**Background**
Packers who tie timber, bricks and steel on pallets use heavy plastic strap. Today many of them tension it by hand and close it with metal seals. They need a battery-powered hand tool that tightens the strap round the load, joins the overlap and cuts off the supply end. We are a small specialist maker of strapping tools.

**Goals**
- Set tension adjustable up to 6,000 N, and slack taken up at 6 m/min or more.
- A joint without seals or other consumables, holding at least 60% of the strap's strength.
- Tension stays on with the power off, and the user can let it out again.
- The strap is already round the load, so the tool goes on and comes off from the side. Opening it takes at most 60 N from a gloved hand.
- The lower strap runs no more than 15 mm above the load, since that height turns into slack.
- A life of 50,000 straps at full tension. Parts that wear on the strap can be changed in a workshop.

**Constraints**
- Strap: PET or PP, 32 mm wide, 0.8 to 1.3 mm thick, two layers.
- Power: the 36 V, 2 Ah slide pack that our customers own. It measures 87 x 44 x 118 mm, weighs 700 g and gives 60 A for one second. Its rail is 52 mm wide over the flanges, 44 mm at the neck and 92 mm long. It must come off without tools.
- At most 370 mm long, 180 mm wide and 210 mm high, and 7.5 kg with the pack.
- Used under cover, in dust, at 0 to 40 °C.
- 1,000 tools a year, at a works cost of no more than €900 without the pack.
- Dies for metal parts can't be paid back at this volume, and two fitters do all the assembly.

## Design

**1. What 6,000 N in the strap means inside the tool**

The lower strap is held still while a toothed wheel pulls the upper one over it. The wheel must therefore also overcome the drag between the layers. I take a friction of 0.25 and size the drive and frame for 7,000 N, a sixth over the brief, because that friction is only assumed.

The wheel could be pressed down by a spring, but it needs a pressure of the same order as its pull, some 10 kN, and no hand could lift that. So the wheel hangs on a pivot 39.5 mm ahead of its axis and 27.5 mm above it, and the strap's own pull draws it down. With a wheel of 64 mm:
- rim force: 7,000 / (1 − 0.25 × 59.5 / 39.5) = 11.2 kN
- pressure on the strap: 11.2 × 59.5 / 39.5 = 16.9 kN
- force on the pivot: √(11.2² + 16.9²) = 20.3 kN
- wheel torque: 11.2 kN × 32 mm = 359 N m

**2. A gear train that fits beside an open strap channel**

A 36 V motor of size 775 runs at 20,000 rpm and stalls at 1.3 N m. At 6 m/min the ratio can be 670 at most. A worm gear would hold the tension by itself, but at about 40% efficiency it asks 308 / 670 / 0.4 = 1.15 N m at 6,000 N. That leaves about a tenth of the motor's speed.

I choose spur and planetary gears:
- spur gears of 14, 24 and 46 teeth
- three planetary stages of 4:1
- a last stage inside the feed wheel, 20 to 52 teeth

Together they give 547:1, or 7.35 m/min unloaded. The three stages share one 15-tooth gear form, so twelve planets are alike, which serves the cost aim.

Wheel and gearbox reach 113 mm across the tool. A 66 mm motor in line with its 5 mm terminals would make 184 mm, over the limit of 180. The spur gears therefore fold the motor back above the gearbox.

A one-way clutch in a ratchet wheel holds the tension at the pinion, where it is smallest: 359 / 547 = 0.66 N m against a rating of 1.76. The first 4° of the lever lift the pawl and let the tension out.

**3. Carrying 20 kN from one side**

The strap enters from the side, so the base can rise to meet the frame only beyond the channel. The frame's eye reaches back over the wheel to within 0.5 mm of the side cover. The cover's bush takes about 17 kN, some 10.5 mm outside the eye's bearing edge. In a 14 mm shaft that is 17,000 × 10.5 / 269 = 660 MPa, against a yield of 900 for 42CrMo4. A 12 mm shaft would see about 1,050.

The base is 11 mm thick under the strap, and 7 mm where the wheel presses, to keep the strap low. I estimate 375 MPa at its notches, so cast aluminium is out, and 7075-T6 (yield 503) is milled from plate. Steel would add roughly 200 cm³ × 5 g/cm³ = 1 kg and use up nearly all the mass allowance. The seat for the frame rises to 40 mm with an 8 mm fillet at its foot. Two M8 screws and two 8 mm dowels join the frame to it.

**4. Biting the strap without touching steel on steel**

Wheel and gripper plate have pointed pyramid teeth. The plate is hollowed to the wheel so that several rows bear. With no strap in, a stop keeps the wheel 0.3 mm off the plate. The wheel is case-hardened 16MnCr5, and the plate is hardened O1. The plate's screws are reached from below.

**5. Joining and cutting**

A hot wedge has to be moved between the tensioned layers and out again. Friction welding leaves them in contact, so I shake the upper layer on the lower one. Driving this from the tension motor would need a clutch across the moving pivot, so a second motor of the same frame size does it.

- An eccentric with 0.8 mm throw gives a 1.6 mm stroke, at up to 250 Hz.
- The rod's pin lies on the weld arm's pivot axis, so pressing doesn't shift the stroke.
- A standard servo turns a cam, and the cam pushes a rocker down. The cam ends in a dwell, so the servo carries next to no load while the weld cools.
- A spring in the rocker sets the force: 3.3 mm of preload × 206 N/mm = 680 N, rising as it is pressed further.
- A sprung blade leads the upper teeth by 1.2 mm and saws through the shaking layer.

**6. Battery, handle and skin**

Laid lengthwise, the pack would add 118 − 44 = 74 mm and make the tool 403 mm long. It stands upright at the rear instead, on its rail, with a thumb latch. The lever lies under the handle. Fingers pull about 162 mm from the pivot and the return spring 81 mm from it, so 59 N of spring needs 30 N of hand.

**Making 1,000 a year**

- Base, frame, cover, motor plate and blocks: milled 7075, with round inside corners and bearing seats bored in one set-up.
- Lever: investment cast A356, with milled screw seats.
- Gears: hobbed or broached, so profiles run through or have room for the hob. External gears are case-hardened.
- Gripper, weld plates, blade, pawl and ratchet: O1, hardened.
- Guard, strips and link: cut flat; only the guard is bent.
- Shells, handle, grip cover and latch: moulded in PA6-GF30 with walls of about 2.5 mm. Apart from the lever's wax tool, only these get moulds.
- Bought: motors, servo, bearings, clutch, bushes, switches, dowels and screws.

**Assembly**

1. Fit the gripper plate and dowels to the base.
2. Build the welder between its two bearing blocks and screw it down. Fit both weld plates from below.
3. Build servo, cam and rocker on their bracket and mount it.
4. Fit the front frame, pivot shaft and front guide.
5. Build gearbox, motor and lever on the motor plate, and slide the unit onto the shaft.
6. Add sun, planets, feed wheel, side cover and lever spring.
7. Fit the boards and latch in the right shell, then add handle and left shell.
8. Add rear guide, guard, end cap and battery.

**Check against the brief**

- 6,000 N: the drive gives it by calculation, but the wheel bearings must be changed and then tested. They share 17.4 kN. With the strap against the inner guide, the inner one takes 17.4 × 13.75 / 26 = 9.2 kN, just over its static rating of 9, so a higher-rated one is needed, and the top setting stays at 6,000. Grip on two 0.8 mm straps has little reserve and is to be tested. How closely the pull follows the setting isn't shown; that needs the sensing named below.
- Take-up: met unloaded, 7.35 m/min. Gear drag and a part-drained pack may cost 18% at most, which is to be measured.
- Joint strength, and cutting the upper layer alone: to be tested.
- Holding: met by the ratchet. Release: to be tested, both for the effort to lift the pawl under tension and for how freely the gears then run back.
- Opening force: met by calculation once the tension is out, 30 N plus a few for the unit's weight.
- Two layers, 2.6 mm: not yet sure. The wheel opens to 4.1 mm. The tightest place is under the foot of the side guide on the cover, which leaves 2.7 mm over a strap path that runs straight. The tolerance of the lever's stop on the moulded grip cover can use up that 0.1 mm, so the foot must be shortened. The blade clears the level lower plate by 3.8 mm, and by 2.8 with that plate fully tilted.
- Strap height: met, 12.7 mm.
- Life: to be tested. The last gear stage, the base and the frame all have a limited life at full tension, to be calculated against 50,000 straps first.
- Wear parts: met. The weld plates change through the base's window, and the feed wheel comes off behind the side cover, which makes room for the gripper plate too. The blade unscrews once the guard is off.
- Size: met, 329 x 156 x 182 mm. Mass: met, 6.4 kg.
- Pack: met for rail and removal. The current peak, about 50 A for a second or two, is to be measured, and the pack's maker is still to be asked what it gives beyond one second.
- Dust and temperature: to be tested; the housing has no seals.
- Cost: not costed. Shared gears, one motor size and no metal dies serve it, but parts and tools must be priced against the €900 before release.
- Two fitters: 500 tools each a year; assembly is yet to be timed.

Weak spots still open:
- The thin base leaves only 2 mm over the set screw of the lower weld plate's pin; the stress there has to be worked out.
- The first frame screw works close to its proof load at 7,000 N, by estimate. It needs a full sum with preload and fatigue, and a bigger screw if that fails.
- The gearbox planets run steel on steel in grease; the life test must show their wear.

**If the tension motor's current limit fails**

The last gears survive only because the controller limits the current: the motor's stall torque would damage them and, before losses, could pull the strap to 1.3 × 547 / 359 × 7,000 N = 13.9 kN, which also takes the first frame screw past its proof load, and whatever breaks lets the strap whip back at the user. No tool can be released until a cut-out independent of the controller, which the model below doesn't have yet, stops the tension motor before the strap passes 7,000 N.

Protection against this fault is therefore missed. A second current limit alone isn't sure to give it. At 36 V and 20,000 rpm the motor gives about 0.0172 N m per ampere, so a limit of 0.66 / 0.0172 = 38 A holds a steady pull to 7,000 N whatever the gears lose, but only if the friction between the layers is the assumed 0.25. At 0.15 the same 11.2 kN at the rim, before losses, would pull the strap to 11.2 × (1 − 0.15 × 59.5 / 39.5) = 8.7 kN. And at 0.25 the limit reaches 6,000 N only if the gears pass on 6 / 7 = 86% of the torque, while the peak of about 50 A suggests that they pass on less. Still to be worked out are what senses the pull itself, a trip point between 6,000 and 7,000 N, and how much the motor adds as it runs down.

design.py (build123d, millimetres) builds the pieces and their assembly, and ends with product, the parts list, where each made piece names the folder of its shop programs. Its other words: bodies: what moves as one, the first standing still; joins: how the copies of a body hold; joints: a tree, each at 0 in the pose drawn; stops: copies that meet at the end of a range; loops: pins that close a linkage; couples: gears, screws, belts and cables; followers: pushed along until they touch; springs: their two ends; cables: drawn only; order: each copy with the way it comes from, and how far; show: about six seconds of the product at work; planet: wheels on a carrier; in_place: wound, tied or threaded where it sits; yearly: how many are made in a year; spec: the ratings, loads, sizes and flows of such a product. Part 1 of 3:

FILE: design.py
"""Battery strapping tool for 32 mm PET and PP strap. x runs across from the open side, y to the nose, z up."""
from functools import cache
from math import acos, atan2, cos, degrees, dist, pi, radians, sin, sqrt, tan

from build123d import *


def polar(r, angle, about=(0, 0)):
    return about[0] + r * cos(radians(angle)), about[1] + r * sin(radians(angle))


def plus(a, b):
    return a[0] + b[0], a[1] + b[1]


def minus(a, b):
    return a[0] - b[0], a[1] - b[1]


def heading(a, b):
    return degrees(atan2(b[1] - a[1], b[0] - a[0]))


def ring_of(count, r, start=0):
    return [polar(r, start + 360 * k / count) for k in range(count)]


# Screws: pitch, clearance hole, counterbore, head, hexagon socket
PITCH = {3: 0.5, 4: 0.7, 5: 0.8, 6: 1, 8: 1.25}
CLEARANCE = {3: 3.4, 4: 4.5, 5: 5.5, 8: 8.4}
COUNTERBORE = {3: 6.5, 4: 8, 5: 10, 8: 14}
HEAD = {3: 5.5, 4: 7, 5: 8.5, 8: 13}
SOCKET = {3: 2.5, 4: 3, 5: 4, 8: 6}
LOCK_WASHER = {5: (9, 5.3, 0.6), 8: (13, 8.4, 0.8)}  # serrated, under the screws with a short grip
SUNK_HEAD = 2.24  # ISO 10642 head, times the thread
RUN, TIGHT = 0.04, 0.025  # off the shaft of a running fit; on the shaft of a press fit
ON_DOWEL, PRESS = 0.03, 0.02  # for a bought pin, bush or bearing: over in a hole that runs, under in one that grips
BUSH_PIN_D = 5.98  # 6 f7, as wrapped bushes in an H7 seat need

# Base and strap channel
DECK, NIP = 11, 12  # top of the base; tips of the lower weld plate's teeth
STRAP_X, CHANNEL = 30, 33  # for 32 mm strap
OUTER_EDGE, INNER_EDGE = STRAP_X - CHANNEL / 2, STRAP_X + CHANNEL / 2
BASE_REAR, BASE_CORNER, BASE_FRONT, BASE_WIDTH = -8, 110, 134, 149
BASE_BEVEL, RECESS_FLOOR = (9, 7.5), 8.5
BASE_POCKETS = [[(72, 9), (144, 9), (144, 41), (72, 41)], [(65, 58), (145, 58), (145, 130), (122, 130), (122, 100), (94, 100), (65, 71)]]
SEAT_Z, SEAT_FILLET, CRADLE_R = 40, 8, 28  # the raised seat of the front frame rises round the gearbox
RIB_Z, RIB_REAR, RIB_W, RIB_ANGLE = 17, 82, 10, 45  # it carries the wheel's pressure to the seat, under the gearbox
TOOTH_PITCH, TOOTH_TIP = 1.5, 0.05  # pointed pyramids
TOOTH_DEPTH = (TOOTH_PITCH - TOOTH_TIP) / 2
LEAD_IN = (3.5, 1.3)  # the ramp from under the deck onto a toothed plate
GRIPPER, HOLLOW_R, HOLLOW_SAG = (CHANNEL, 24, 5.7), 34.5, 0.5  # hollowed to the wheel and two straps
GRIPPER_Z = 12.7  # its tips just clear the empty wheel, so that the carrier stays off its stop as the teeth sink in
GRIPPER_LEAD_IN = (LEAD_IN[0], LEAD_IN[1] + GRIPPER_Z - NIP)
GRIPPER_SCREWS, GRIPPER_SINK = (-7.5, 7.5), 1
NEST_Z, NEST_R, NEST_FILLET = GRIPPER_Z - GRIPPER[2], 6, 2  # floor, corners and floor radius of the gripper's pocket
RUN_OUT_X, RUN_OUT_L = (35.5, 52.5), 32  # the pocket's inner end, where the base bends most, runs out in the seat's radius
FRONT_GUIDE_SCREW, FRONT_GUIDE_LIP = (146, 24), (1.2, 0.6)  # the lip's thickness, and its gap over the deck
GUIDE_BLOCK, GUIDE_BLOCK_X = (32, 16, 20), 50.5
GUIDE_SCREWS, GUIDE_SCREW_Z, GUIDE_AXIS_Z = (3.5, 26), 7.5, 15.5
GUIDE_PLUNGER = [(13, 2), (7.9, 9), (5, 5), (7.9, 4)]  # diameter and length of each step
GUIDE_PLUNGER_L = sum(length for _, length in GUIDE_PLUNGER)
GUIDE_TRAVEL, GUIDE_BORE, GUIDE_STOP = 2, 28, 10.55

# Tension unit: places (y, z) from the axis of the feed wheel
WHEEL = (103, 44.5)
PIVOT, PIVOT_R, PIVOT_D, BUSH_D = (39.5, 27.5), 11, 14, 16
COVER_X, COVER_T, COVER_R, COVER_BOSS = 4, 8, 35, 15
COVER_SCREWS = ring_of(4, 18)
SIDE_GUIDE_SCREW, SIDE_GUIDE_W, SIDE_GUIDE_T = (-23, -19), 12, 3.5
WHEEL_X, WHEEL_D, WHEEL_W = 13, 64, 33
WHEEL_BEARING, PUSH = (45, 58, 7), 0.01  # 6809, and the play of the two seats that come apart by hand
SERRATIONS, SERRATION_DEPTH, SERRATION_ANGLE, WHEEL_GROOVES = 105, 1.25, 25, (18, 2)  # they cross, and leave the wheel's pyramids
GROOVE_DEPTH = WHEEL_GROOVES[1] / 2 - TOOTH_TIP
RING, SUN, PLANET = 52, 20, 16  # teeth of module 1
INPUT, IDLER, PINION = 46, 24, 14
BACKLASH, GEAR_W, PLANET_W = 0.1, 7, 17.6
PLANETS = ring_of(4, (SUN + PLANET) / 2, 45)
IDLER_AT, MOTOR_AT = (0, (INPUT + IDLER) / 2), (0, (INPUT + PINION) / 2 + IDLER)
NOSE_X, NOSE_POSTS, NOSE_L = WHEEL_X + WHEEL_BEARING[2], 18, 37
PLATE_X, PLATE_T, PLATE_BOSS = 113, 8, 16
GEAR_X = PLATE_X + PLATE_T + 0.5

# Gearbox: three like planetary stages in one toothed housing, packed with grease
GEARBOX_D, SPIGOT_D, SPIGOT_L = 54, 48, 10
GEARBOX_X, LID_X = NOSE_X + NOSE_L - SPIGOT_L, PLATE_X - SPIGOT_L
STAGE_TEETH, STAGE_W, CARRIER_D, CARRIER_T, STAGE_GAP = 15, 9, 42, 6, 0.15  # sun and planets are alike
STAGE_RING, STAGE_RATIO, STAGE_PLANETS = 3 * STAGE_TEETH, 4, ring_of(4, STAGE_TEETH)
STAGE_L = CARRIER_T + STAGE_W + 2 * STAGE_GAP
STAGES = [LID_X - k * STAGE_L for k in (1, 2, 3)]  # x of each stage's carrier
SUN_X, SPLINE_D = NOSE_X + 0.2, 20.4
SUN_L = STAGES[2] + CARRIER_T - SUN_X
LID_PILOT, LID_BEARING, GEARBOX_SCREWS = (24, 6), (10, 19, 5), ring_of(4, 19, 45)  # 6800
LID_SEAT, GEARBOX_SINK = SPIGOT_L + LID_PILOT[1] - 1, 5
INPUT_D, INPUT_FLATS, INPUT_COLLAR = LID_BEARING[0], 8, LID_SEAT - 2 * LID_BEARING[2]

# Tension motor and its gears
MOTOR_D, MOTOR_L, MOTOR_BOSS, MOTOR_SCREWS, MOTOR_SHAFT = 42, 66, 17.5, (-14.5, 14.5), (5, 14)  # size 775
WELD_SHAFT, TANG = 20, (2.8, 7)  # the weld motor's shaft is longer, and ends in a tang: thickness and length
TIE_X, TIE_W = PLATE_X - MOTOR_L + 6, 4.8
IDLER_BEARING = (8, 16, 5)  # 688
IDLER_LIP = GEAR_W - IDLER_BEARING[2]
IDLER_AXLE = [(6 + TIGHT, PLATE_T), (10, 0.5 + IDLER_LIP), (IDLER_BEARING[0], IDLER_BEARING[2] + 0.1), (6, 0.8), (IDLER_BEARING[0], 1)]
RATCHET_X, RATCHET_TEETH, RATCHET_R, RATCHET_ROOT, CLUTCH = GEAR_X + GEAR_W + 0.5, 10, 12, 8.5, (6, 10, 12)
PINION_STEPS, PINION_CLIP = [(11, 3.5), (PINION + 2, GEAR_W), (CLUTCH[0], CLUTCH[2] + 3.5)], CLUTCH[2] + 0.7
FRAME_X, FRAME_FOOT_X, FRAME_END = COVER_X + COVER_BOSS + 0.5, 53, PLATE_X - 0.5
FRAME_WEB, FRAME_FILLET = WHEEL_D / 2 + 1.5, 4  # round the wheel
FRAME_EYE, FRAME_EAR_X = (*plus(PIVOT, (1, -2)), 14), 29.5  # the eye reaches out to the side cover, past the ear for the shell
EYE_RELIEF = (15, 2.5)  # keeps the shaft from bearing on the edge of the eye
FRAME_HEEL, FRAME_NOSE = 125, 146
FRAME_TOE, FRAME_TOE_X = 158, 78  # a buttress on the wheel's side gives the screws their lever
FRAME_SCREWS, FRAME_SCREW_Z = [(x, 137.5) for x in (61.5, 77)], 8.2
FRAME_DOWELS = [(70, 150), (104.5, 138.5)]  # they take the strap's pull
SHAFT_X, SHAFT_SET_X = COVER_X + 1, 71
PIVOT_SHAFT = [(PIVOT_D - RUN, PLATE_X + PLATE_BOSS + 0.3 - SHAFT_X), (8, 12)]
END_CAP = (2 * PIVOT_R, 25)
PIVOT_AT = plus(WHEEL, PIVOT)
LIFT = 6  # degrees of the carrier

# Lever: places (y, z) from its pin
LEVER_PIN, LEVER_FREE = (-28, 37), 4  # from the wheel's axis; degrees until the block meets the plate
LEVER_AT = plus(WHEEL, LEVER_PIN)
EAR_R, EAR_RISE = 8, 10
SLOT_FLOOR = EAR_R + EAR_RISE * sin(radians(LEVER_FREE))
LEVER_X, LEVER_ROOT = 86, 12
BLOCK_X, PAWL_X, PAWL_T = LEVER_X + LEVER_ROOT, 131, 6
BLOCK_SCREWS, BLOCK_ANCHOR = [(-13, -1), (-2, 11.5)], (-13.5, -15)
LEVER_FILLET = 2  # where the bar, deepest there, meets its root
LEVER_ROWS = [(-14, 25, 3, 8.5), (-24, 25.8, 5.5, 7.6), (-36, 27.2, 7.7, 6.5), (-58, 29.7, 9, 6), (-95, 30, 9, 5), (-120, 26, 9, 4), (-135, 22, 8, 3)]  # y, z, half width, half height
SPRING_X, LOW_ANCHOR_Z, ANCHOR_NECK = BLOCK_X - 5.2, 18, 2.4

# Welder: places (x, z)
WELD_Y, WELD_GAP, WELD_PLATE = 25, 5, (CHANNEL, 24)
ROCK_PIN_Y, ROCK_PIN_Z, ROCK, ANVIL = -3, 6, (-3.5, 0.5), 10  # the lower plate's swing, and its plain land under the blade
LIP_Z, FLANGE_W = 5.5, 3  # the lower plate's flanges stop under two lips of the base
ARM_PIVOT, ARM_X, ARM_HALF, ARM_WEB_END = (90, 28), 12, 19.8, 57
UPPER_Z = NIP + WELD_GAP
SLIDE_Z, STRIP_Z, TRACK_Z, CAGE_T, ARM_TOP = UPPER_Z + 4, 24.5, 28, 2, 35
SLIDE_HALF, STEM_HALF, ROD_PIN = 12, 9, ARM_PIVOT  # on the arm's axis, so that pressing leaves the stroke where it is
DRIVE_RIB = (8, 13, 1.5)
STRIP, STRIP_SCREWS, WALL_Y = (44, 10.3, 3), (26, 48), 16
ECCENTRIC_AT, THROW, CRANK_PIN_D = (115, 33), 0.8, 14
ROD_L = dist(ROD_PIN, plus(ECCENTRIC_AT, (THROW, 0)))
BLOCK_T, BLOCK_GAP, SHAFT_BEARING = 11, 40, (10, 22, 6)  # 6900
ECCENTRIC_STEPS = [(10, 6), (12, 13), (CRANK_PIN_D, 14), (12, 13), (10, 6)]
TANG_END = WELD_SHAFT - BLOCK_T + SHAFT_BEARING[2]  # from the eccentric's rear end
ECCENTRIC_BORE, TANG_SLOT = (5.5, TANG_END - TANG[1] + 1), 3  # the tang floats in a greased slot, so the motor's bearings take no side load
COUNTERWEIGHT = (20, 12, 3.5)  # diameter, length and offset: it balances the crank and half of the slide
BLOCK_DOWELS = (87, 120.5)
BLOCK_FEET, BLOCK_Y = (100, 129), (WELD_Y - (BLOCK_GAP + BLOCK_T) / 2, WELD_Y + (BLOCK_GAP + BLOCK_T) / 2)
BLADE, BLADE_Z, BLADE_BEVEL, BLADE_FLOAT = (34, 4.8, 17.7), UPPER_Z - 1.2, 35, 2.4  # the edge leads the teeth by one strap
BLADE_SCREWS, BLADE_SCREW_Z, BLADE_NOTCH_Z, SERRATION = (-11, 11), 29.5, 23, (1.5, 0.4)
BLADE_FACE = WELD_Y - ARM_HALF - 0.1
ARM_SPRING_X, ARM_SPRING_Z = 66, (6, STRIP_Z + 2)

# Weld press: places (y, z)
BRACKET_X, BRACKET_T, BRACKET_FEET = 56, 10, (0, 51)
ROCKER_AT, ROLLER_AT, ROLLER_R, ROLLER_W, CAM_AT, CRANK_AT = (0, 43), (47, 58.5), 7, 6.7, (50, 76.5), (15, 56)
CAM_PIN, CRANK_PIN = polar(12, -35), polar(9, 20)
CAM_RISE = [(-10, -1), (0, 0), (12, 2), (24, 3.9), (36, 5), (52, 6.1), (68, 7), (82, 7.4), (90, 7.4), (98, 7.4)]  # degrees, lift: closes fast, loads slowly, then dwells
LINK_ENDS = plus(CRANK_AT, CRANK_PIN), plus(CAM_AT, CAM_PIN)
HUB_X, LINK_X, LINK_T, CRANK_X, CRANK_T = BRACKET_X - 20, 47.5, 2.5, 50.6, 4.9
CUP, CUP_Z, CUP_ROOF = (20.5, 12), (39.5, 69.5), 65.5
PLUNGER_STEPS, PLUNGER_DOME = [(CUP[0] - 0.1, 7), (11, 20.5), (5.9, 5), (5, 10)], 30
PIVOT_STUD = [(8 + TIGHT, BRACKET_T), (8 - RUN, BRACKET_X - HUB_X + 0.1), (6, 0.8), (8 - RUN, 1.5)]
SERVO_TABS = [(CRANK_AT[0] + 10 + y, CRANK_AT[1] + z) for y in (-24, 24) for z in (-5, 5)]  # standard 40 x 20 servo
CRANK_SWING, ARM_SWING, PRESS_TRAVEL = 130, 3.8, 2.2

# Housing: x from the seam, places (y, z)
SEAM, WALL, DRAFT, CORE_DRAFT, EDGE_R = 92.5, 2.5, 2, 0.6, 4
DOME, DOME_R = (96, 113.5), 32
PROFILE = [(118, -10, 12), (70, 70, 80), (100, 88, 50), (*DOME, DOME_R), (33, 96.5, -10), (-68, 85.5, -10),
           (-110, 160.5, 8), (-150, 182, 8), (-150, 58, 8)]  # circles that the outline runs round
CROWN_R, CROWN_Z, SIDE_X = 300, 37, 3  # the open side: its crown, and its widest line
TAIL_X, TAIL_TAPER, TAIL_UNDERCUT = 40.5, 4.3, 20  # the open side of the tail at y = 0, and its angles
FAR_SIDE = [(165, 153, 34), (50, 155, 27), (-170, 129, 1)]  # y, x at z = 70, and the crown over 120 up and down
SKIRT_Z, CHEEK_Y, CHEEK_TURN, CHEEK_LEAN = 45, 0.6, 22, 16  # the slanted wall behind the welder
TOWER_AT, TOWER_LEAN = (-120, 64), 3
COLLAR, HEAD_PLAN = (33, 58, 136, 1.2), (30, 61, 127)
RAIL, RAIL_Z = (22, 26, -3.3, -6), (4, 96)  # half widths and depths of the battery's slide rail
NOSE_SCREW, TAIL_SCREW, SIDE_SCREW = (138.5, 92.5), (-53, 38.5), (BLOCK_Y[1], 26)
LATCH_PIN, LATCH_W, LATCH_TURN = (11, 36), 22, 11  # in the tower's axes
LATCH_SPRING = (35, LATCH_PIN[1] + 16)  # its seat on the shells
LATCH_AT = polar(dist((0, 0), LATCH_PIN), heading((0, 0), LATCH_PIN) + TOWER_LEAN, TOWER_AT)
HANDLE_BOSS = (-111, 148.5)
BOSSES, BOSS_JOINT, BOSS_D = [LATCH_AT, HANDLE_BOSS, (-96, 48.5)], -24, 11
POWER_BOARD, POWER_AT = (82, 68), (0, -76, 58)
DISPLAY_BOARD, DISPLAY_AT = (42, 50), (21.2, -18, 69.3)
CORE_D, CABLE_BEND, MOTOR_LOOP_X = 1.2, 3.1, 31  # signal wires; bends, in diameters; where the tension motor's wires turn back
BOARD_T, KEY_Y, DIGIT_Y, KEYPAD = 1.6, -33, -7, (43, 58, 0.18)
WIRE_PADS, WIRE_PITCH, WIRE_D = {"battery": (28, -28), "weld motor": (35, -4), "tension motor": (35, 12)}, 7.2, 3.2  # first pads on the power board
SOCKETS, DISPLAY_PADS = {"servo": (-10, 29.5), "tension button": (-26, 20), "weld button": (-18, 20), "display": (-10, 20)}, (-17.5, 17)
GUARD_T, GUARD_BEND, GUARD_Z, GUARD_FRONT, GUARD_SCREW = 1.5, 4, (19, SKIRT_Z - 0.3), 58.5, (47.5, 38.5)
GUARD_WIDTH, GUARD_LIP = 36.5, 14
GUARD_FOLD, GUARD_HEM, GUARD_TUCK = 27, 8, 20  # the side tucks in toward the strap: height, length and angle
GUARD_SLIT = (0, GUARD_T, -40, GUARD_FOLD - SKIRT_Z + 2)  # frees that fold from the corner
GUARD_PEG = (-22, 39.5)  # keeps the guard from turning about its screw
GUARD_POST = [(11, 6.5), (8, BRACKET_X - SIDE_X - GUARD_T - 6.5)]

# Handle: y, half width, and heights of the underside, the seam and the top
GRIP = [(76, 24, 110, 118, 138), (50, 20.5, 124, 131, 146.5), (20, 17.5, 136, 143, 155.5), (-10, 16.5, 141.5, 149.5, 161), (-40, 17, 141.5, 151.5, 163.5),
        (-70, 17.5, 138.5, 150, 162.5), (-95, 18, 136, 148.5, 160.5), (-108, 18, 136, 148.5, 160.5), (-120.5, 18, 136, 148.5, 160.5)]
BUTTON_AT, BUTTON_TILT, BUTTON_X, BUTTON_RING, BUTTON_TRAVEL = (78, 148.5), 10, (-15.5, 15.5), 1.2, 1.5
NECK_BLEND = (6, 127)  # where the grip flares into the head: its radius, above this height
GRIP_COVER_FRONT, FINGER_STOP = 29.5, (61.5, 63.3)
GRIP_SCREWS, CLAMP_SCREWS, CLAMP = [(22.5, 142.1), (-70, 150)], (-12, 12), (64, 14, 2.5)  # the front boss takes the lever's squeeze
CLAMP_Z = DOME[1] + sqrt((DOME_R - WALL - CLAMP[0] / 2 * tan(radians(DRAFT))) ** 2 - (CLAMP[1] / 2) ** 2)
BATTERY, BATTERY_Z = (87, 44, 118), 3  # as deep as ten 18650 cells in two nested rows need
GRID, GRID_Z, CELL, CELL_PITCH = (6, 4), 60, (8, 14), (10, 16.5)
CONTACTS, CONTACT_Z = (-8, 0, 8), (9, 19)

# Hardened dowels, ISO 8734: diameter and length
DOWELS = {"Block dowel": (4, 14), "Gearbox dowel": (5, 12), "Roller pin": (5, 14), "Stage pin": (6, 14), "Arm pin": (6, 16), "Lever pin": (6, 32), "Frame dowel": (8, 20)}
ROCK_PIN, ROCK_BORE, PLANET_PIN_L = (5, 45), 5.1, 30  # the lower weld plate still rocks after hardening, and in strap dust

# Springs: wire, outside, active coils, free and fitted length
SPRINGS = {"Lever spring": (1.4, 9.5, 22, 43, LEVER_AT[1] + BLOCK_ANCHOR[1] - LOW_ANCHOR_Z + ANCHOR_NECK),  # inside its hooks
           "Press spring": (4, 20, 3, 26.8, CUP_ROOF - ARM_TOP - PLUNGER_STEPS[0][1]),
           "Arm spring": (0.7, 5, 13, 27, ARM_SPRING_Z[1] - ARM_SPRING_Z[0]),
           "Blade spring": (0.7, 3.8, 7, 11.5, ARM_TOP - 2 - BLADE_NOTCH_Z),
           "Guide spring": (0.6, 6.5, 6, 17, GUIDE_BLOCK_X + GUIDE_BORE - INNER_EDGE - GUIDE_PLUNGER_L),
           "Latch spring": (0.8, 8, 9, 41, LATCH_SPRING[0] - LATCH_PIN[0] + 8.5)}


# Sketches
def disc(r, at=(0, 0)):
    return Pos(*at) * Face(Wire.make_circle(r))


def outline(*corners):
    """A polygon; a third number rounds that corner."""
    face = Face(Wire.make_polygon([c[:2] for c in corners]))
    for x, y, r in (c for c in corners if len(c) > 2 and c[2]):
        face = face.fillet_2d(r, [face.vertices().sort_by_distance((x, y, 0))[0]])
    return face


def oblong(u0, u1, v0, v1, r=0):
    return outline((u0, v0, r), (u1, v0, r), (u1, v1, r), (u0, v1, r))


def belt(*circles):
    """The outline that runs anticlockwise round circles (u, v, r); a negative radius is a hollow."""
    pairs = list(zip(circles, circles[1:] + circles[:1]))
    normals = [heading(a, b) - degrees(acos((a[2] - b[2]) / dist(a[:2], b[:2]))) for a, b in pairs]
    edges = []
    for (a, b), start, end in zip(pairs, normals, normals[1:] + normals[:1]):
        turn = (end - start) % 360 - 360 * (b[2] < 0)
        edges += [Edge.make_line(polar(a[2], start, a), polar(b[2], start, b)),
                  Edge.make_three_point_arc(*(polar(b[2], start + turn * f, b) for f in (0, 0.5, 1)))]
    return Face(Wire(edges))


def blend(sketch, r):
    """With a radius in every sharp inside corner, as a cutter leaves it."""
    face = sketch.faces()[0]
    hollow = lambda v: sum(face.is_inside(polar(0.05, 22.5 * k + 1, (v.X, v.Y)), 1e-4) for k in range(16)) > 8.5
    corners = [v for v in face.vertices() if hollow(v)]
    return face.fillet_2d(r, corners) if corners else face


def hexagon(flats):
    return outline(*ring_of(6, flats / sqrt(3)))

def flank(teeth, root, tip, thicker):
    """Radius and angle of three points on an involute of module 1, 20 degrees."""
    base = teeth / 2 * cos(radians(20))
    involute = lambda r: tan(acos(base / r)) - acos(base / r)
    low = max(root, base)
    return [(r, degrees((pi / 2 + thicker) / teeth + involute(teeth / 2) - involute(r))) for r in (low, (low + tip) / 2, tip)]


def gear(teeth):
    root, edges = teeth / 2 - 1.25, []
    side = flank(teeth, root, teeth / 2 + 1, -BACKLASH)
    for k in range(teeth):
        a, b = 360 * k / teeth, 360 * (k + 1) / teeth
        up, down = [polar(r, a - w) for r, w in side], [polar(r, a + w) for r, w in side[::-1]]
        gap = [down[-1], polar(root, a + side[0][1]), polar(root, b - side[0][1]), polar(side[0][0], b - side[0][1])]
        edges += [Edge.make_three_point_arc(*up), Edge.make_three_point_arc(up[-1], polar(side[-1][0], a), down[0]), Edge.make_three_point_arc(*down),
                  *(Edge.make_line(p, q) for p, q in zip(gap, gap[1:]) if dist(p, q) > 1e-6)]
    return Face(Wire(edges))

def inner_teeth(teeth, tips, roots, play):
    """The corners of a toothed hole, between two diameters."""
    side = flank(teeth, tips / 2, roots / 2, play)
    return [polar(r, 360 * k / teeth + w) for k in range(teeth) for r, w in [(r, -w) for r, w in side] + side[::-1]]


def ring_gear(teeth):
    return inner_teeth(teeth, teeth - 1.4, teeth + 2.5, BACKLASH)


def meshed(teeth, way, mate, turn=0):
    """How far a gear is turned to mesh with a mate that is turned so; way is the angle from the mate to it."""
    return way + 180 - (180 - (way - turn) * mate) / teeth


def servo_spline(play=0):
    return [polar((2.95, 2.7)[k % 2] + play, 7.2 * k) for k in range(50)]  # 25 teeth


def two_flats(play=0):
    return disc(INPUT_D / 2 + play) & oblong(-INPUT_FLATS / 2 - play, INPUT_FLATS / 2 + play, -INPUT_D, INPUT_D)


# Features, between two coordinates along an axis; sketches are (y, z) for X, (x, z) for Y and (x, y) for Z
def across(axis, at):
    return {"X": Plane.YZ.offset(at), "Y": Plane.XZ.offset(-at), "Z": Plane.XY.offset(at)}[axis]


def prism(face, axis, start, end, taper=0):
    """It narrows toward the end by the taper, or widens if that is negative."""
    face, length, plane = face.faces()[0], abs(end - start), across(axis, start)
    if taper < 0:
        return prism(Face(face.outer_wire().offset_2d(length * tan(radians(-taper)), Kind.INTERSECTION)), axis, end, start, -taper)
    face = face if face.normal_at().Z > 0 else -face
    solid = Solid.extrude_taper(face, (0, 0, length), taper) if taper else Solid.extrude(face, (0, 0, length))
    return plane * (solid if (end > start) != (axis == "Y") else solid.mirror(Plane.XY))


def pad(face, axis, start, end, taper=0):
    add(prism(face, axis, start, end, taper))


def cut(face, axis, start, end, taper=0):
    add(prism(face, axis, start, end, taper), mode=Mode.SUBTRACT)


def holes(places, d, axis, start, end):
    add([prism(disc(d / 2, p), axis, start, end) for p in places], mode=Mode.SUBTRACT)


def further(start, end, by):
    return start + by * (1 if end > start else -1)


def tapped(places, m, axis, start, end):
    """Blind threads, drilled three pitches deeper."""
    holes(places, m, axis, start, end)
    holes(places, m - PITCH[m], axis, end, further(end, start, -3 * PITCH[m]))


def counterbored(places, m, axis, start, end, depth):
    holes(places, CLEARANCE[m], axis, start, end)
    holes(places, COUNTERBORE[m], axis, start, further(start, end, depth))


def countersunk(places, m, axis, start, end):
    r = SUNK_HEAD * m / 2
    holes(places, CLEARANCE[m], axis, start, end)
    add([prism(disc(r, p), axis, start, further(start, end, r - 1), 45) for p in places], mode=Mode.SUBTRACT)


def turned(steps, start=0, edge=0):
    """A stepped round along z, with a chamfer at each end."""
    points, z = [], start
    for d, length in steps:
        points += [(d / 2, z), (d / 2, z := z + length)]
    if edge:
        (a, _), (b, _) = points[0], points[-1]
        points = [(a - edge, start), (a, start + edge), *points[1:-1], (b, z - edge), (b - edge, z)]
    revolve(Plane.XZ * outline((0, start), *points, (0, z)), Axis.Z)


def rows(count, pitch):
    return [(k - (count - 1) / 2) * pitch for k in range(count)]


def vee(at, top, depth):
    return outline((at, top - depth), (at + 2 * depth, top + depth), (at - 2 * depth, top + depth))


def tooth_rows(length):
    return rows(round(length / TOOTH_PITCH) + 1, TOOTH_PITCH)


def teeth(width, length, z, way=1):
    """Crossed 90 degree grooves, which leave pyramids."""
    add([prism(vee(y, z, way * TOOTH_DEPTH), "X", -width, width) for y in tooth_rows(length)], mode=Mode.SUBTRACT)
    add([prism(vee(x, z, way * TOOTH_DEPTH), "Y", -length / 2, length) for x in tooth_rows(width)], mode=Mode.SUBTRACT)


def lead_in(z, ramp):
    edge, (run, rise) = -CHANNEL / 2, ramp
    cut(outline((edge - run, z - rise), (edge, z), (edge - run, z)), "Y", -30, 30)


def tube(outer, inner, length):
    with BuildPart() as part:
        pad(disc(outer / 2) - disc(inner / 2), "Z", 0, length)
    return part.part


# Base and guides
def rib_plan():
    far, knee = 2 * BASE_WIDTH, (FRAME_FOOT_X + RIB_W, RIB_REAR)
    return outline((FRAME_FOOT_X, RIB_REAR, 6), (*knee, 6), polar(far, RIB_ANGLE, knee), (FRAME_FOOT_X, far))


def nest_plans():
    """The gripper's pocket and its run-out, each with the radius of its floor."""
    half, run = GRIPPER[1] / 2 + 0.05, RUN_OUT_L / 2
    return [(oblong(OUTER_EDGE - LEAD_IN[0] - 0.1, INNER_EDGE + 0.1, WHEEL[0] - half, WHEEL[0] + half, NEST_R), NEST_FILLET),
            (oblong(*RUN_OUT_X, WHEEL[0] - run, WHEEL[0] + run, SEAT_FILLET + 0.2), SEAT_FILLET)]


def make_base():
    wheel_y, far = WHEEL[0], 2 * BASE_WIDTH
    gripper_screws = [(STRAP_X, wheel_y + y) for y in GRIPPER_SCREWS]
    rear, front = WELD_Y - WELD_PLATE[1] / 2 - ANVIL - 0.2, WELD_Y + WELD_PLATE[1] / 2 + 0.2
    deck = prism(oblong(-1, FRAME_END + 10, BASE_REAR - 1, FRAME_TOE + 1) - rib_plan(), "Z", DECK, SEAT_Z)
    with BuildPart() as part:
        pad(outline((0, BASE_REAR, 6), (BASE_WIDTH, BASE_REAR, 3), (BASE_WIDTH, BASE_FRONT, 6), (FRAME_END, BASE_FRONT, 4), (FRAME_END, FRAME_NOSE),
                    (FRAME_TOE_X, FRAME_TOE), (FRAME_FOOT_X, FRAME_TOE), (0, BASE_CORNER, 8)), "Z", 0, SEAT_Z)
        add(deck.fillet(SEAT_FILLET, [deck.edges().sort_by_distance((FRAME_FOOT_X, wheel_y, DECK))[0]]), mode=Mode.SUBTRACT)
        cut(oblong(FRAME_END, far, BASE_REAR, far), "Z", DECK, SEAT_Z)
        cut(oblong(BASE_REAR, wheel_y + CRADLE_R, RIB_Z, far, CRADLE_R), "X", 0, BASE_WIDTH)
        cut(outline((0, BASE_BEVEL[1]), (BASE_BEVEL[0], DECK), (0, DECK)), "Y", BASE_REAR, BASE_FRONT)
        cut(oblong(-5, OUTER_EDGE + 5, WELD_Y - 16, WELD_Y + 9, 2), "Z", RECESS_FLOOR, DECK)
        cut(oblong(-5, OUTER_EDGE + 0.5, wheel_y - 33, wheel_y - 15, 2), "Z", RECESS_FLOOR, DECK)
        for plan, r in nest_plans():
            nest = prism(plan, "Z", NEST_Z, SEAT_Z)
            add(nest.fillet(r, nest.faces().sort_by(Axis.Z)[0].edges()), mode=Mode.SUBTRACT)
        for beyond, top in ((0.6, DECK), (0.6 + FLANGE_W, LIP_Z)):  # the lower weld plate goes in from below
            cut(oblong(OUTER_EDGE - LEAD_IN[0] - beyond, INNER_EDGE + beyond, rear, front, 3.2), "Z", 0, top)
        for pocket in BASE_POCKETS:
            cut(outline(*[(*corner, 6) for corner in pocket]), "Z", 2.5, DECK)
        countersunk(gripper_screws, 4, "Z", GRIPPER_SINK, DECK)
        holes(gripper_screws, 10, "Z", 0, GRIPPER_SINK)
        holes(FRAME_DOWELS, 8 - PRESS, "Z", 0, SEAT_Z)
        holes(block_dowels(), 4 - PRESS, "Z", 0, DECK)
        counterbored(FRAME_SCREWS, 8, "Z", 0, SEAT_Z, FRAME_SCREW_Z + LOCK_WASHER[8][2])
        tapped([FRONT_GUIDE_SCREW], 4, "X", FRAME_FOOT_X, FRAME_FOOT_X + 8)
        counterbored(base_screws(), 5, "Z", 0, DECK, 5.5)
        holes([(ARM_SPRING_X, WELD_Y + y) for y in (-WALL_Y, WALL_Y)], 5.5, "Z", ARM_SPRING_Z[0], DECK)
        holes([(STRAP_X, ROCK_PIN_Z)], ROCK_PIN[0] + ON_DOWEL, "Y", BASE_REAR, ROCK_PIN_Y + ROCK_PIN[1] + 0.6)
        holes([(STRAP_X, ROCK_PIN_Z)], 6, "Y", BASE_REAR, ROCK_PIN_Y + 1.5)
        tapped([(GUIDE_BLOCK_X + x, GUIDE_SCREW_Z) for x in GUIDE_SCREWS], 4, "Y", BASE_REAR, BASE_REAR + 8)
    return part.part


def base_screws():
    return [(x, y) for x in BLOCK_FEET for y in BLOCK_Y] + [(BRACKET_X + BRACKET_T / 2, y) for y in BRACKET_FEET]


def block_dowels():
    return [(x, y) for x in BLOCK_DOWELS for y in BLOCK_Y]


def hollow(y):
    """The height of the gripper's tips."""
    return min(0, HOLLOW_R - HOLLOW_SAG - sqrt(HOLLOW_R ** 2 - y ** 2))


def gripper_blank():
    width, length, thick = GRIPPER
    with BuildPart() as part:
        pad(oblong(-width / 2 - LEAD_IN[0], width / 2, -length / 2, length / 2, NEST_R + 0.5), "Z", -thick, 0)
        chamfer(part.faces().sort_by(Axis.Z)[0].edges(), NEST_FILLET)
        holes([(0, y) for y in GRIPPER_SCREWS], 4, "Z", -thick, 0)
    return part.part


def make_gripper_plate():
    width, length, thick = GRIPPER
    grooves = tooth_rows(length)
    valleys = [(y, hollow(y) - TOOTH_DEPTH) for y in grooves]
    tips = [(y + TOOTH_PITCH / 2 + side, hollow(y + TOOTH_PITCH / 2)) for y in grooves[:-1] for side in (-TOOTH_TIP / 2, TOOTH_TIP / 2)]
    groove = Solid.make_loft([across("Y", y) * vee(0, hollow(y), TOOTH_DEPTH).wire() for y in grooves], ruled=True)
    with BuildPart() as part:
        pad(outline(*sorted(valleys + tips), (length / 2, -thick), (-length / 2, -thick)), "X", -width, width)
        add(gripper_blank(), mode=Mode.INTERSECT)
        lead_in(0, GRIPPER_LEAD_IN)
        add([Pos(x) * groove for x in tooth_rows(width)], mode=Mode.SUBTRACT)
    return part.part


def lower_plate_blank():
    (width, length), top, lip = WELD_PLATE, NIP - ROCK_PIN_Z, LIP_Z - ROCK_PIN_Z
    outer, inner, rear, front = -width / 2 - LEAD_IN[0], width / 2, -length / 2 - ANVIL, length / 2
    with BuildPart() as part:
        pad(oblong(outer, inner, rear, front, 3.5), "Z", -4, top)
        for tip, stop in ((inner + FLANGE_W, ROCK[0]), (outer - FLANGE_W, ROCK[1])):
            pad(oblong(*sorted((0, tip)), rear, front, 3.5), "Z", -4, round(lip + tip * tan(radians(stop)), 2))
        holes([(0, 0)], ROCK_BORE, "Y", rear, front)
    return part.part


def make_lower_weld_plate():
    with BuildPart() as part:
        add(lower_plate_blank())
        lead_in(NIP - ROCK_PIN_Z, LEAD_IN)
        teeth(*WELD_PLATE, NIP - ROCK_PIN_Z)
    return part.part


def make_front_guide():
    (lip, gap), thick = FRONT_GUIDE_LIP, FRAME_FOOT_X - INNER_EDGE
    floor = DECK - FRONT_GUIDE_SCREW[1] + gap
    with BuildPart() as part:
        pad(outline((-12, floor, 1), (6, floor, 1), (6, 7, 3), (-7, 7), (-12, 2)), "X", 0, thick)
        cut(oblong(-15, 15, floor, floor + SEAT_FILLET - gap), "X", lip, thick)  # clears the fillet of the seat
        countersunk([(0, 0)], 4, "X", 0, thick)
    return part.part


def make_side_guide():
    half, foot, step = SIDE_GUIDE_W / 2, -16.5, OUTER_EDGE - COVER_X
    with BuildPart() as part:
        pad(outline((0, foot + 1.5), (3, foot), (step - 0.8, foot), (step, foot + 0.8), (step, -11.3, 1.6), (40, -11.3), (40, -9.2), (SIDE_GUIDE_T, -9.2, 1.6), (SIDE_GUIDE_T, 6), (0, 6)), "Y", -half, half)
        cut(oblong(step, 45, -1, half), "Z", foot, 0)  # the finger that strips the wheel
        add(prism(oblong(-half, half, foot - 5, 6, 2.5), "X", 0, 40), mode=Mode.INTERSECT)
        countersunk([(0, 0)], 4, "X", 0, SIDE_GUIDE_T)
    return part.part


def make_guide_block():
    length, depth, height = GUIDE_BLOCK
    with BuildPart() as part:
        pad(oblong(0, length, 2, 2 + height, 1), "Y", -depth, 0)
        holes([(-depth / 2, GUIDE_AXIS_Z)], 8, "X", 0, GUIDE_BORE)
        holes([(x, GUIDE_SCREW_Z) for x in GUIDE_SCREWS], CLEARANCE[4], "Y", -depth, 0)
        holes([(GUIDE_STOP, GUIDE_AXIS_Z)], 3, "Y", -depth, -depth / 2)
    return part.part


def make_guide_plunger():
    with BuildPart() as part:
        turned(GUIDE_PLUNGER, edge=0.5)
    return part.part


# Tension unit
def make_front_frame():
    floor, ear, (*eye, r) = SEAT_Z - WHEEL[1], minus(NOSE_SCREW, WHEEL), FRAME_EYE
    heel, nose, toe = (y - WHEEL[0] for y in (FRAME_HEEL, FRAME_NOSE, FRAME_TOE))
    start, shoulder, foot, end = 0, FRAME_EAR_X - FRAME_X, FRAME_FOOT_X - FRAME_X, FRAME_END - FRAME_X
    back = (*plus(eye, (9 - r, 2.5)), 9)
    boss = belt(FRAME_EYE, (PIVOT[0] + 7, PIVOT[1] + 18, -6.5), (*ear, 4.5), back)
    wall = belt((nose - 1, floor + 1, 1), FRAME_EYE, (heel, floor + 1, 1)) - disc(CRADLE_R)
    room = prism(disc(FRAME_WEB), "X", start - 1, foot)  # for the wheel
    with BuildPart() as part:
        pad(wall, "X", start, shoulder)
        pad(blend(wall + boss, 6.5), "X", shoulder, end)
        add(room.fillet(FRAME_FILLET, room.faces().sort_by(Axis.X)[-1].edges()), mode=Mode.SUBTRACT)
        pad(belt((toe - 1, floor + 1, 1), FRAME_EYE, (nose - 5, floor + 1, 1)), "X", foot, FRAME_TOE_X - FRAME_X)
        holes([PIVOT], PIVOT_D, "X", start, end)
        holes([PIVOT], EYE_RELIEF[0], "X", start, EYE_RELIEF[1])
        tapped([ear], 4, "X", shoulder, shoulder + 10)
        tapped([ear], 4, "X", end, end - 10)
        tapped([(x - FRAME_X, y - WHEEL[0]) for x, y in FRAME_SCREWS], 8, "Z", floor, floor + 15.2)
        holes([(x - FRAME_X, y - WHEEL[0]) for x, y in FRAME_DOWELS], 8 + ON_DOWEL, "Z", floor, floor + 10)
        holes([(SHAFT_SET_X - FRAME_X, PIVOT[1])], 4, "Y", PIVOT[0], toe)
    return part.part


def make_pivot_shaft():
    with BuildPart() as part:
        turned([PIVOT_SHAFT[0], (6.2, 2.5), (8, PIVOT_SHAFT[1][1] - 2.5)], edge=0.8)
        cut(oblong(PIVOT_D / 2 - 1, PIVOT_D, SHAFT_SET_X - SHAFT_X - 4, SHAFT_SET_X - SHAFT_X + 4), "Y", -PIVOT_D, PIVOT_D)
    return part.part


def make_end_cap():
    with BuildPart() as part:
        turned([END_CAP], edge=1)
        tapped([(0, 0)], 8, "Z", 0, 14.5)
    return part.part


def make_side_cover():
    shape = belt((*PIVOT, PIVOT_R), (0, 0, COVER_R), (-COVER_R - 1, -26, 2), (11, -7, 21))
    spigot, end, seat, (y, z) = WHEEL_X - COVER_X, NOSE_X - COVER_X, (WHEEL_BEARING[0] - PUSH) / 2, SIDE_GUIDE_SCREW
    with BuildPart() as part:
        pad(shape, "X", 0, COVER_T)
        chamfer(part.faces().sort_by(Axis.X)[0].edges(), 1)
        pad((shape & oblong(16, 60, 4, 60)) - disc(WHEEL_D / 2 + 1.5), "X", COVER_T, COVER_BOSS)
        pad(disc(24), "X", COVER_T, spigot)
        pad(disc(seat), "X", spigot, end - 0.4)
        pad(disc(seat), "X", end - 0.4, end, 45)
        cut(oblong(y - SIDE_GUIDE_W / 2 - 0.05, y + SIDE_GUIDE_W / 2 + 0.05, -35, z + 6.1, 2), "X", 0, SIDE_GUIDE_T)
        cut(oblong(y - SIDE_GUIDE_W / 2 - 0.05, y + SIDE_GUIDE_W / 2 + 0.05, -35, z - 7, 2), "X", 0, COVER_T)
        holes([PIVOT], BUSH_D - PRESS, "X", 0, COVER_BOSS)
        counterbored(COVER_SCREWS, 5, "X", 0, end, 5.5)
        holes(PLANETS, 6, "X", spigot, end)
        holes([SIDE_GUIDE_SCREW], 4, "X", 0, COVER_T)
    return part.part


def make_motor_plate():
    y, z = LEVER_PIN
    with BuildPart() as part:
        pad(belt((*PIVOT, PIVOT_R), (37, 50.5, -11), (*MOTOR_AT, 21), (y, z + EAR_RISE, EAR_R), (y + EAR_R - SLOT_FLOOR, z - 7, EAR_R), (0, 0, 28),
                 (0, DECK - WHEEL[1] + 10, 10), (24, DECK - WHEEL[1] + 8, 7)), "X", 0, PLATE_T)
        pad(disc(PIVOT_R, PIVOT), "X", PLATE_T, PLATE_BOSS)
        holes([PIVOT], BUSH_D - PRESS, "X", 0, PLATE_BOSS)
        holes([(0, 0)], LID_PILOT[0], "X", 0, PLATE_T)
        holes([MOTOR_AT], MOTOR_BOSS, "X", 0, PLATE_T)
        holes([IDLER_AT], 6, "X", 0, PLATE_T)
        holes([LEVER_PIN], 6 + ON_DOWEL, "X", 0, PLATE_T)
        counterbored(GEARBOX_SCREWS, 5, "X", PLATE_T, 0, GEARBOX_SINK + LOCK_WASHER[5][2])
        counterbored(motor_screws(), 4, "X", PLATE_T, 0, 4.5)
    return part.part


def motor_screws():
    return [plus(MOTOR_AT, (y, 0)) for y in MOTOR_SCREWS]


def dowel_holes(z, d):
    """Four radial holes, for the dowels that pin the gear housing to a spigot."""
    for axis in "XY":
        for way in (-1, 1):
            holes([(0, z)], d, axis, way * GEARBOX_D / 2, way * (GEARBOX_D / 2 - DOWELS["Gearbox dowel"][1] - 0.7))


NOSE_STEPS = [(WHEEL_BEARING[0], WHEEL_W - WHEEL_BEARING[2]), (SPIGOT_D + 2 * TIGHT, NOSE_L - WHEEL_W + WHEEL_BEARING[2])]
LID_STEPS = [(SPIGOT_D + 2 * TIGHT, SPIGOT_L), (LID_PILOT[0] - PRESS, LID_PILOT[1])]
INPUT_STEPS = [(STAGE_TEETH + 2, STAGE_W), (12, INPUT_COLLAR + STAGE_GAP), (INPUT_D + PRESS / 2, GEAR_X - LID_X - INPUT_COLLAR + GEAR_W + 2.5)]


def make_gear_nose():
    with BuildPart() as part:
        turned(NOSE_STEPS, edge=0.5)
        holes([(0, 0)], SUN + 2.4, "Z", 0, NOSE_L)
        holes(PLANETS, PLANET + 3, "Z", 0, NOSE_POSTS)
        holes(PLANETS, 6, "Z", NOSE_POSTS, NOSE_POSTS + 7)
        tapped(COVER_SCREWS, 5, "Z", 0, 11)
        dowel_holes(NOSE_L - SPIGOT_L / 2, 5 - PRESS)
    return part.part


def make_gear_housing():
    length = PLATE_X - GEARBOX_X
    with BuildPart() as part:
        turned([(GEARBOX_D, length)], edge=0.5)
        for start in (0, length - SPIGOT_L):
            holes([(0, 0)], SPIGOT_D, "Z", start, start + SPIGOT_L)
            dowel_holes(start + SPIGOT_L / 2, 5 + ON_DOWEL)
        cut(outline(*ring_gear(STAGE_RING)), "Z", 0, length)
    return part.part

def make_gearbox_lid():
    with BuildPart() as part:
        turned(LID_STEPS, edge=0.5)
        holes([(0, 0)], LID_BEARING[1] - PRESS / 2, "Z", 0, LID_SEAT)
        holes([(0, 0)], LID_BEARING[1] - 2, "Z", 0, LID_SEAT + 1)
        holes(GEARBOX_SCREWS, 5, "Z", 0, SPIGOT_L)
        dowel_holes(SPIGOT_L / 2, 5 - PRESS)
    return part.part


def spline(last):
    """Each carrier drives the next sun by that sun's own teeth; those of the last one are turned down."""
    return inner_teeth(SUN, 0, SPLINE_D + 0.1, -RUN) if last else inner_teeth(STAGE_TEETH, 0, STAGE_TEETH + 2.1, -RUN)


def make_carrier(last):
    with BuildPart() as part:
        pad(disc(CARRIER_D / 2) - outline(*spline(last)), "Z", 0, CARRIER_T)
        holes(STAGE_PLANETS, 6 - PRESS, "Z", 0, CARRIER_T)
    return part.part

def make_stage_carrier():
    return make_carrier(last=False)


def make_output_carrier():
    return make_carrier(last=True)


def make_stage_sun():
    with BuildPart() as part:
        pad(gear(STAGE_TEETH), "Z", 0, STAGE_L - STAGE_GAP)
    return part.part


def make_input_shaft():
    end = sum(length for _, length in INPUT_STEPS)
    seat = end - GEAR_W - 2.5
    with BuildPart() as part:
        pad(gear(STAGE_TEETH), "Z", 0, STAGE_W)
        turned(INPUT_STEPS[1:], STAGE_W)
        cut(disc(INPUT_D) - two_flats(), "Z", seat, end)
        cut(disc(INPUT_D) - disc(3.5), "Z", seat + GEAR_W + 0.1, seat + GEAR_W + 1.2)
    return part.part


def make_feed_wheel():
    (_, seat, depth), r, grooves = WHEEL_BEARING, WHEEL_D / 2, [WHEEL_W / 2 + z for z in rows(*WHEEL_GROOVES)]
    tooth = [(drop, degrees(side * (TOOTH_TIP / 2 + drop * tan(radians(SERRATION_ANGLE))) / r)) for drop, side in ((SERRATION_DEPTH, -1), (0, -1), (0, 1), (SERRATION_DEPTH, 1))]
    serration = [polar(r - drop, 360 * (k + 0.5) / SERRATIONS + turn) for k in range(SERRATIONS) for drop, turn in tooth]
    with BuildPart() as part:
        pad(outline(*serration), "Z", 0, WHEEL_W)
        for d, start, end in ((seat - PRESS / 2, 0, depth), (seat + PUSH, WHEEL_W, WHEEL_W - depth)):
            holes([(0, 0)], d, "Z", start, end)
            cut(disc(d / 2 + 0.4), "Z", start, further(start, end, 0.5), 45)
        cut(outline(*ring_gear(RING)), "Z", 0, WHEEL_W)
        revolve([Plane.ZX * vee(z, r, GROOVE_DEPTH) for z in grooves], Axis.Z, mode=Mode.SUBTRACT)
    return part.part


def make_gear(teeth, width, bore):
    with BuildPart() as part:
        pad(gear(teeth), "Z", 0, width)
        cut(bore, "Z", 0, width)
    return part.part


def make_sun_gear():
    with BuildPart() as part:
        pad(gear(SUN), "Z", 0, SUN_L)
        cut(disc(SUN) - disc(SPLINE_D / 2), "Z", SUN_L - CARRIER_T, SUN_L)
    return part.part


def make_planet_gear():
    return make_gear(PLANET, PLANET_W, disc(4))


def make_stage_planet():
    return make_gear(STAGE_TEETH, STAGE_W, disc((6 + ON_DOWEL) / 2))


def make_planet_pin():
    return make_pin(BUSH_PIN_D, PLANET_PIN_L)


def make_input_gear():
    return make_gear(INPUT, GEAR_W, two_flats(RUN))


def make_idler_gear():
    with BuildPart() as part:
        add(make_gear(IDLER, GEAR_W, disc(IDLER_BEARING[1] / 2 - 1)))
        holes([(0, 0)], IDLER_BEARING[1] - PRESS / 2, "Z", IDLER_LIP, GEAR_W)
    return part.part


def make_idler_axle():
    with BuildPart() as part:
        turned(IDLER_AXLE, edge=0.4)
    return part.part


def make_pinion():
    hub, _, (journal, length) = PINION_STEPS
    with BuildPart() as part:
        turned([hub], -hub[1])
        pad(gear(PINION), "Z", 0, GEAR_W)
        turned([(journal, PINION_CLIP), (5, 0.8), (journal, length - PINION_CLIP - 0.8)], GEAR_W)
        holes([(0, 0)], MOTOR_SHAFT[0] - PRESS, "Z", -hub[1], 6)
    return part.part


def make_ratchet_wheel():
    step = 360 / RATCHET_TEETH
    with BuildPart() as part:
        pad(outline(*[c for k in range(RATCHET_TEETH) for c in ((*polar(RATCHET_ROOT, k * step), 1.3), polar(RATCHET_R, k * step), polar(RATCHET_R, k * step + 5))]), "Z", 0, CLUTCH[2])
        holes([(0, 0)], CLUTCH[1] - PRESS, "Z", 0, CLUTCH[2])
    return part.part


PAWL_BITE = RATCHET_R - 1.3
PAWL_L = sqrt(dist(LEVER_PIN, MOTOR_AT) ** 2 - PAWL_BITE ** 2)
PAWL_TURN = heading(LEVER_PIN, MOTOR_AT) - degrees(atan2(PAWL_BITE, PAWL_L))


def make_pawl():
    finger = outline((3, -8), (PAWL_L - 0.05, -3.5, 1), (PAWL_L - 0.05, 0), (PAWL_L - 1.5, 0), (PAWL_L - 10, -2.6, 6), (2, 6))
    with BuildPart() as part:
        pad(belt((*BLOCK_SCREWS[0], 6), (3, -1, 6), (*BLOCK_SCREWS[1], 6)), "X", 0, PAWL_T)
        pad(Rot(Z=PAWL_TURN) * finger, "X", 0, PAWL_T)
        countersunk(BLOCK_SCREWS, 4, "X", PAWL_T, 0)
    return part.part


def make_lever_block():
    length, slot = PAWL_X - BLOCK_X, PLATE_X - BLOCK_X
    with BuildPart() as part:
        pad(belt((*BLOCK_ANCHOR, 4.5), (0, 0, 7), (*BLOCK_SCREWS[1], 5.5), (-11, 10, 5), (*BLOCK_SCREWS[0], 5.5)), "X", 0, length)
        cut(oblong(-SLOT_FLOOR, 20, -30, 30), "X", slot - 0.2, slot + PLATE_T + 0.2)
        holes([(0, 0)], 6 - PRESS, "X", 0, length)
        holes(BLOCK_SCREWS, 4 - PITCH[4], "X", 0, length)
        holes([BLOCK_ANCHOR], 4, "X", 0, 10)
        tapped(BLOCK_SCREWS, 5, "X", 0, 10.5)
        tapped(BLOCK_SCREWS, 4, "X", length, length - 7.5)
    return part.part


def lever_blank():
    with BuildPart() as part:
        pad(belt((*BLOCK_SCREWS[0], 7), (0, 0, 5), (*BLOCK_SCREWS[1], 7), (-11, 31, 6), (-19, 23, 5), (-31, 12, -11)), "X", -LEVER_ROOT / 2, LEVER_ROOT / 2)
        add(Solid.make_loft([across("Y", y) * Pos(0, z) * Wire.make_ellipse(w, h) for y, z, w, h in LEVER_ROWS]))
        fillet(part.edges(Select.NEW), LEVER_FILLET)
    return part.part


def make_lever():
    with BuildPart() as part:
        add(lever_blank())
        counterbored(BLOCK_SCREWS, 5, "X", -LEVER_ROOT / 2, LEVER_ROOT / 2, 5)
    return part.part


# Welder
def make_block(rear):
    """A bearing block about the eccentric's axis; its inner face is y = 0."""
    (_, seat, depth), out = SHAFT_BEARING, -1 if rear else 1
    floor, pin = DECK - ECCENTRIC_AT[1], minus(ARM_PIVOT, ECCENTRIC_AT)
    with BuildPart() as part:
        pad(outline((-33, floor), (20, floor), (20, 20, 8), (-17, 20, 8), (-17, 4, 4), (-33, 4, 3)), "Y", 0, out * BLOCK_T)
        holes([(0, 0)], seat - PRESS / 2, "Y", 0, out * depth)
        holes([(0, 0)], MOTOR_BOSS, "Y", 0, out * BLOCK_T)
        holes([pin], 6 - PRESS, "Y", 0, out * BLOCK_T)
        tapped([(x - ECCENTRIC_AT[0], out * BLOCK_T / 2) for x in BLOCK_FEET], 5, "Z", floor, floor + 9)
        holes([(x - ECCENTRIC_AT[0], out * BLOCK_T / 2) for x in BLOCK_DOWELS], 4 + ON_DOWEL, "Z", floor, floor + 7)
        if rear:
            holes([(0, z) for z in MOTOR_SCREWS], CLEARANCE[4], "Y", 0, -BLOCK_T)
        else:
            holes([(SPRING_X - ECCENTRIC_AT[0], LOW_ANCHOR_Z - ECCENTRIC_AT[1])], 4, "Y", 0, BLOCK_T)
            for d, end in ((4, 11.9), (4 - PITCH[4], 10.7)):  # the drill stops short of the bearing's seat
                holes([(BLOCK_T / 2, SIDE_SCREW[1] - ECCENTRIC_AT[1])], d, "X", 20, end)
    return part.part


def make_front_block():
    return make_block(rear=False)


def make_rear_block():
    return make_block(rear=True)


def make_eccentric_shaft():
    half = ECCENTRIC_STEPS[2][1] / 2
    start = -sum(length for _, length in ECCENTRIC_STEPS) / 2
    with BuildPart() as part:
        turned([(min(d, 12), length) for d, length in ECCENTRIC_STEPS], start, 0.4)
        pad(disc(CRANK_PIN_D / 2, (THROW, 0)), "Z", -half, half)
        pad(disc(COUNTERWEIGHT[0] / 2, (-COUNTERWEIGHT[2], 0)), "Z", half, half + COUNTERWEIGHT[1])
        holes([(0, 0)], ECCENTRIC_BORE[0], "Z", start, start + ECCENTRIC_BORE[1])
        cut(belt(*((0, start + z, TANG_SLOT / 2) for z in (ECCENTRIC_BORE[1], TANG_END))), "X", -half, half)
    return part.part


def make_rod():
    with BuildPart() as part:
        pad(belt((0, 0, 6), (ROD_L, 0, 13.5)), "Z", -3.5, 3.5)
        pad(disc(13.5, (ROD_L, 0)), "Z", -6, 6)
        holes([(0, 0)], 8, "Z", -6, 6)
        holes([(ROD_L, 0)], 20 - PRESS, "Z", -6, 6)  # N6, for the drawn cup
    return part.part
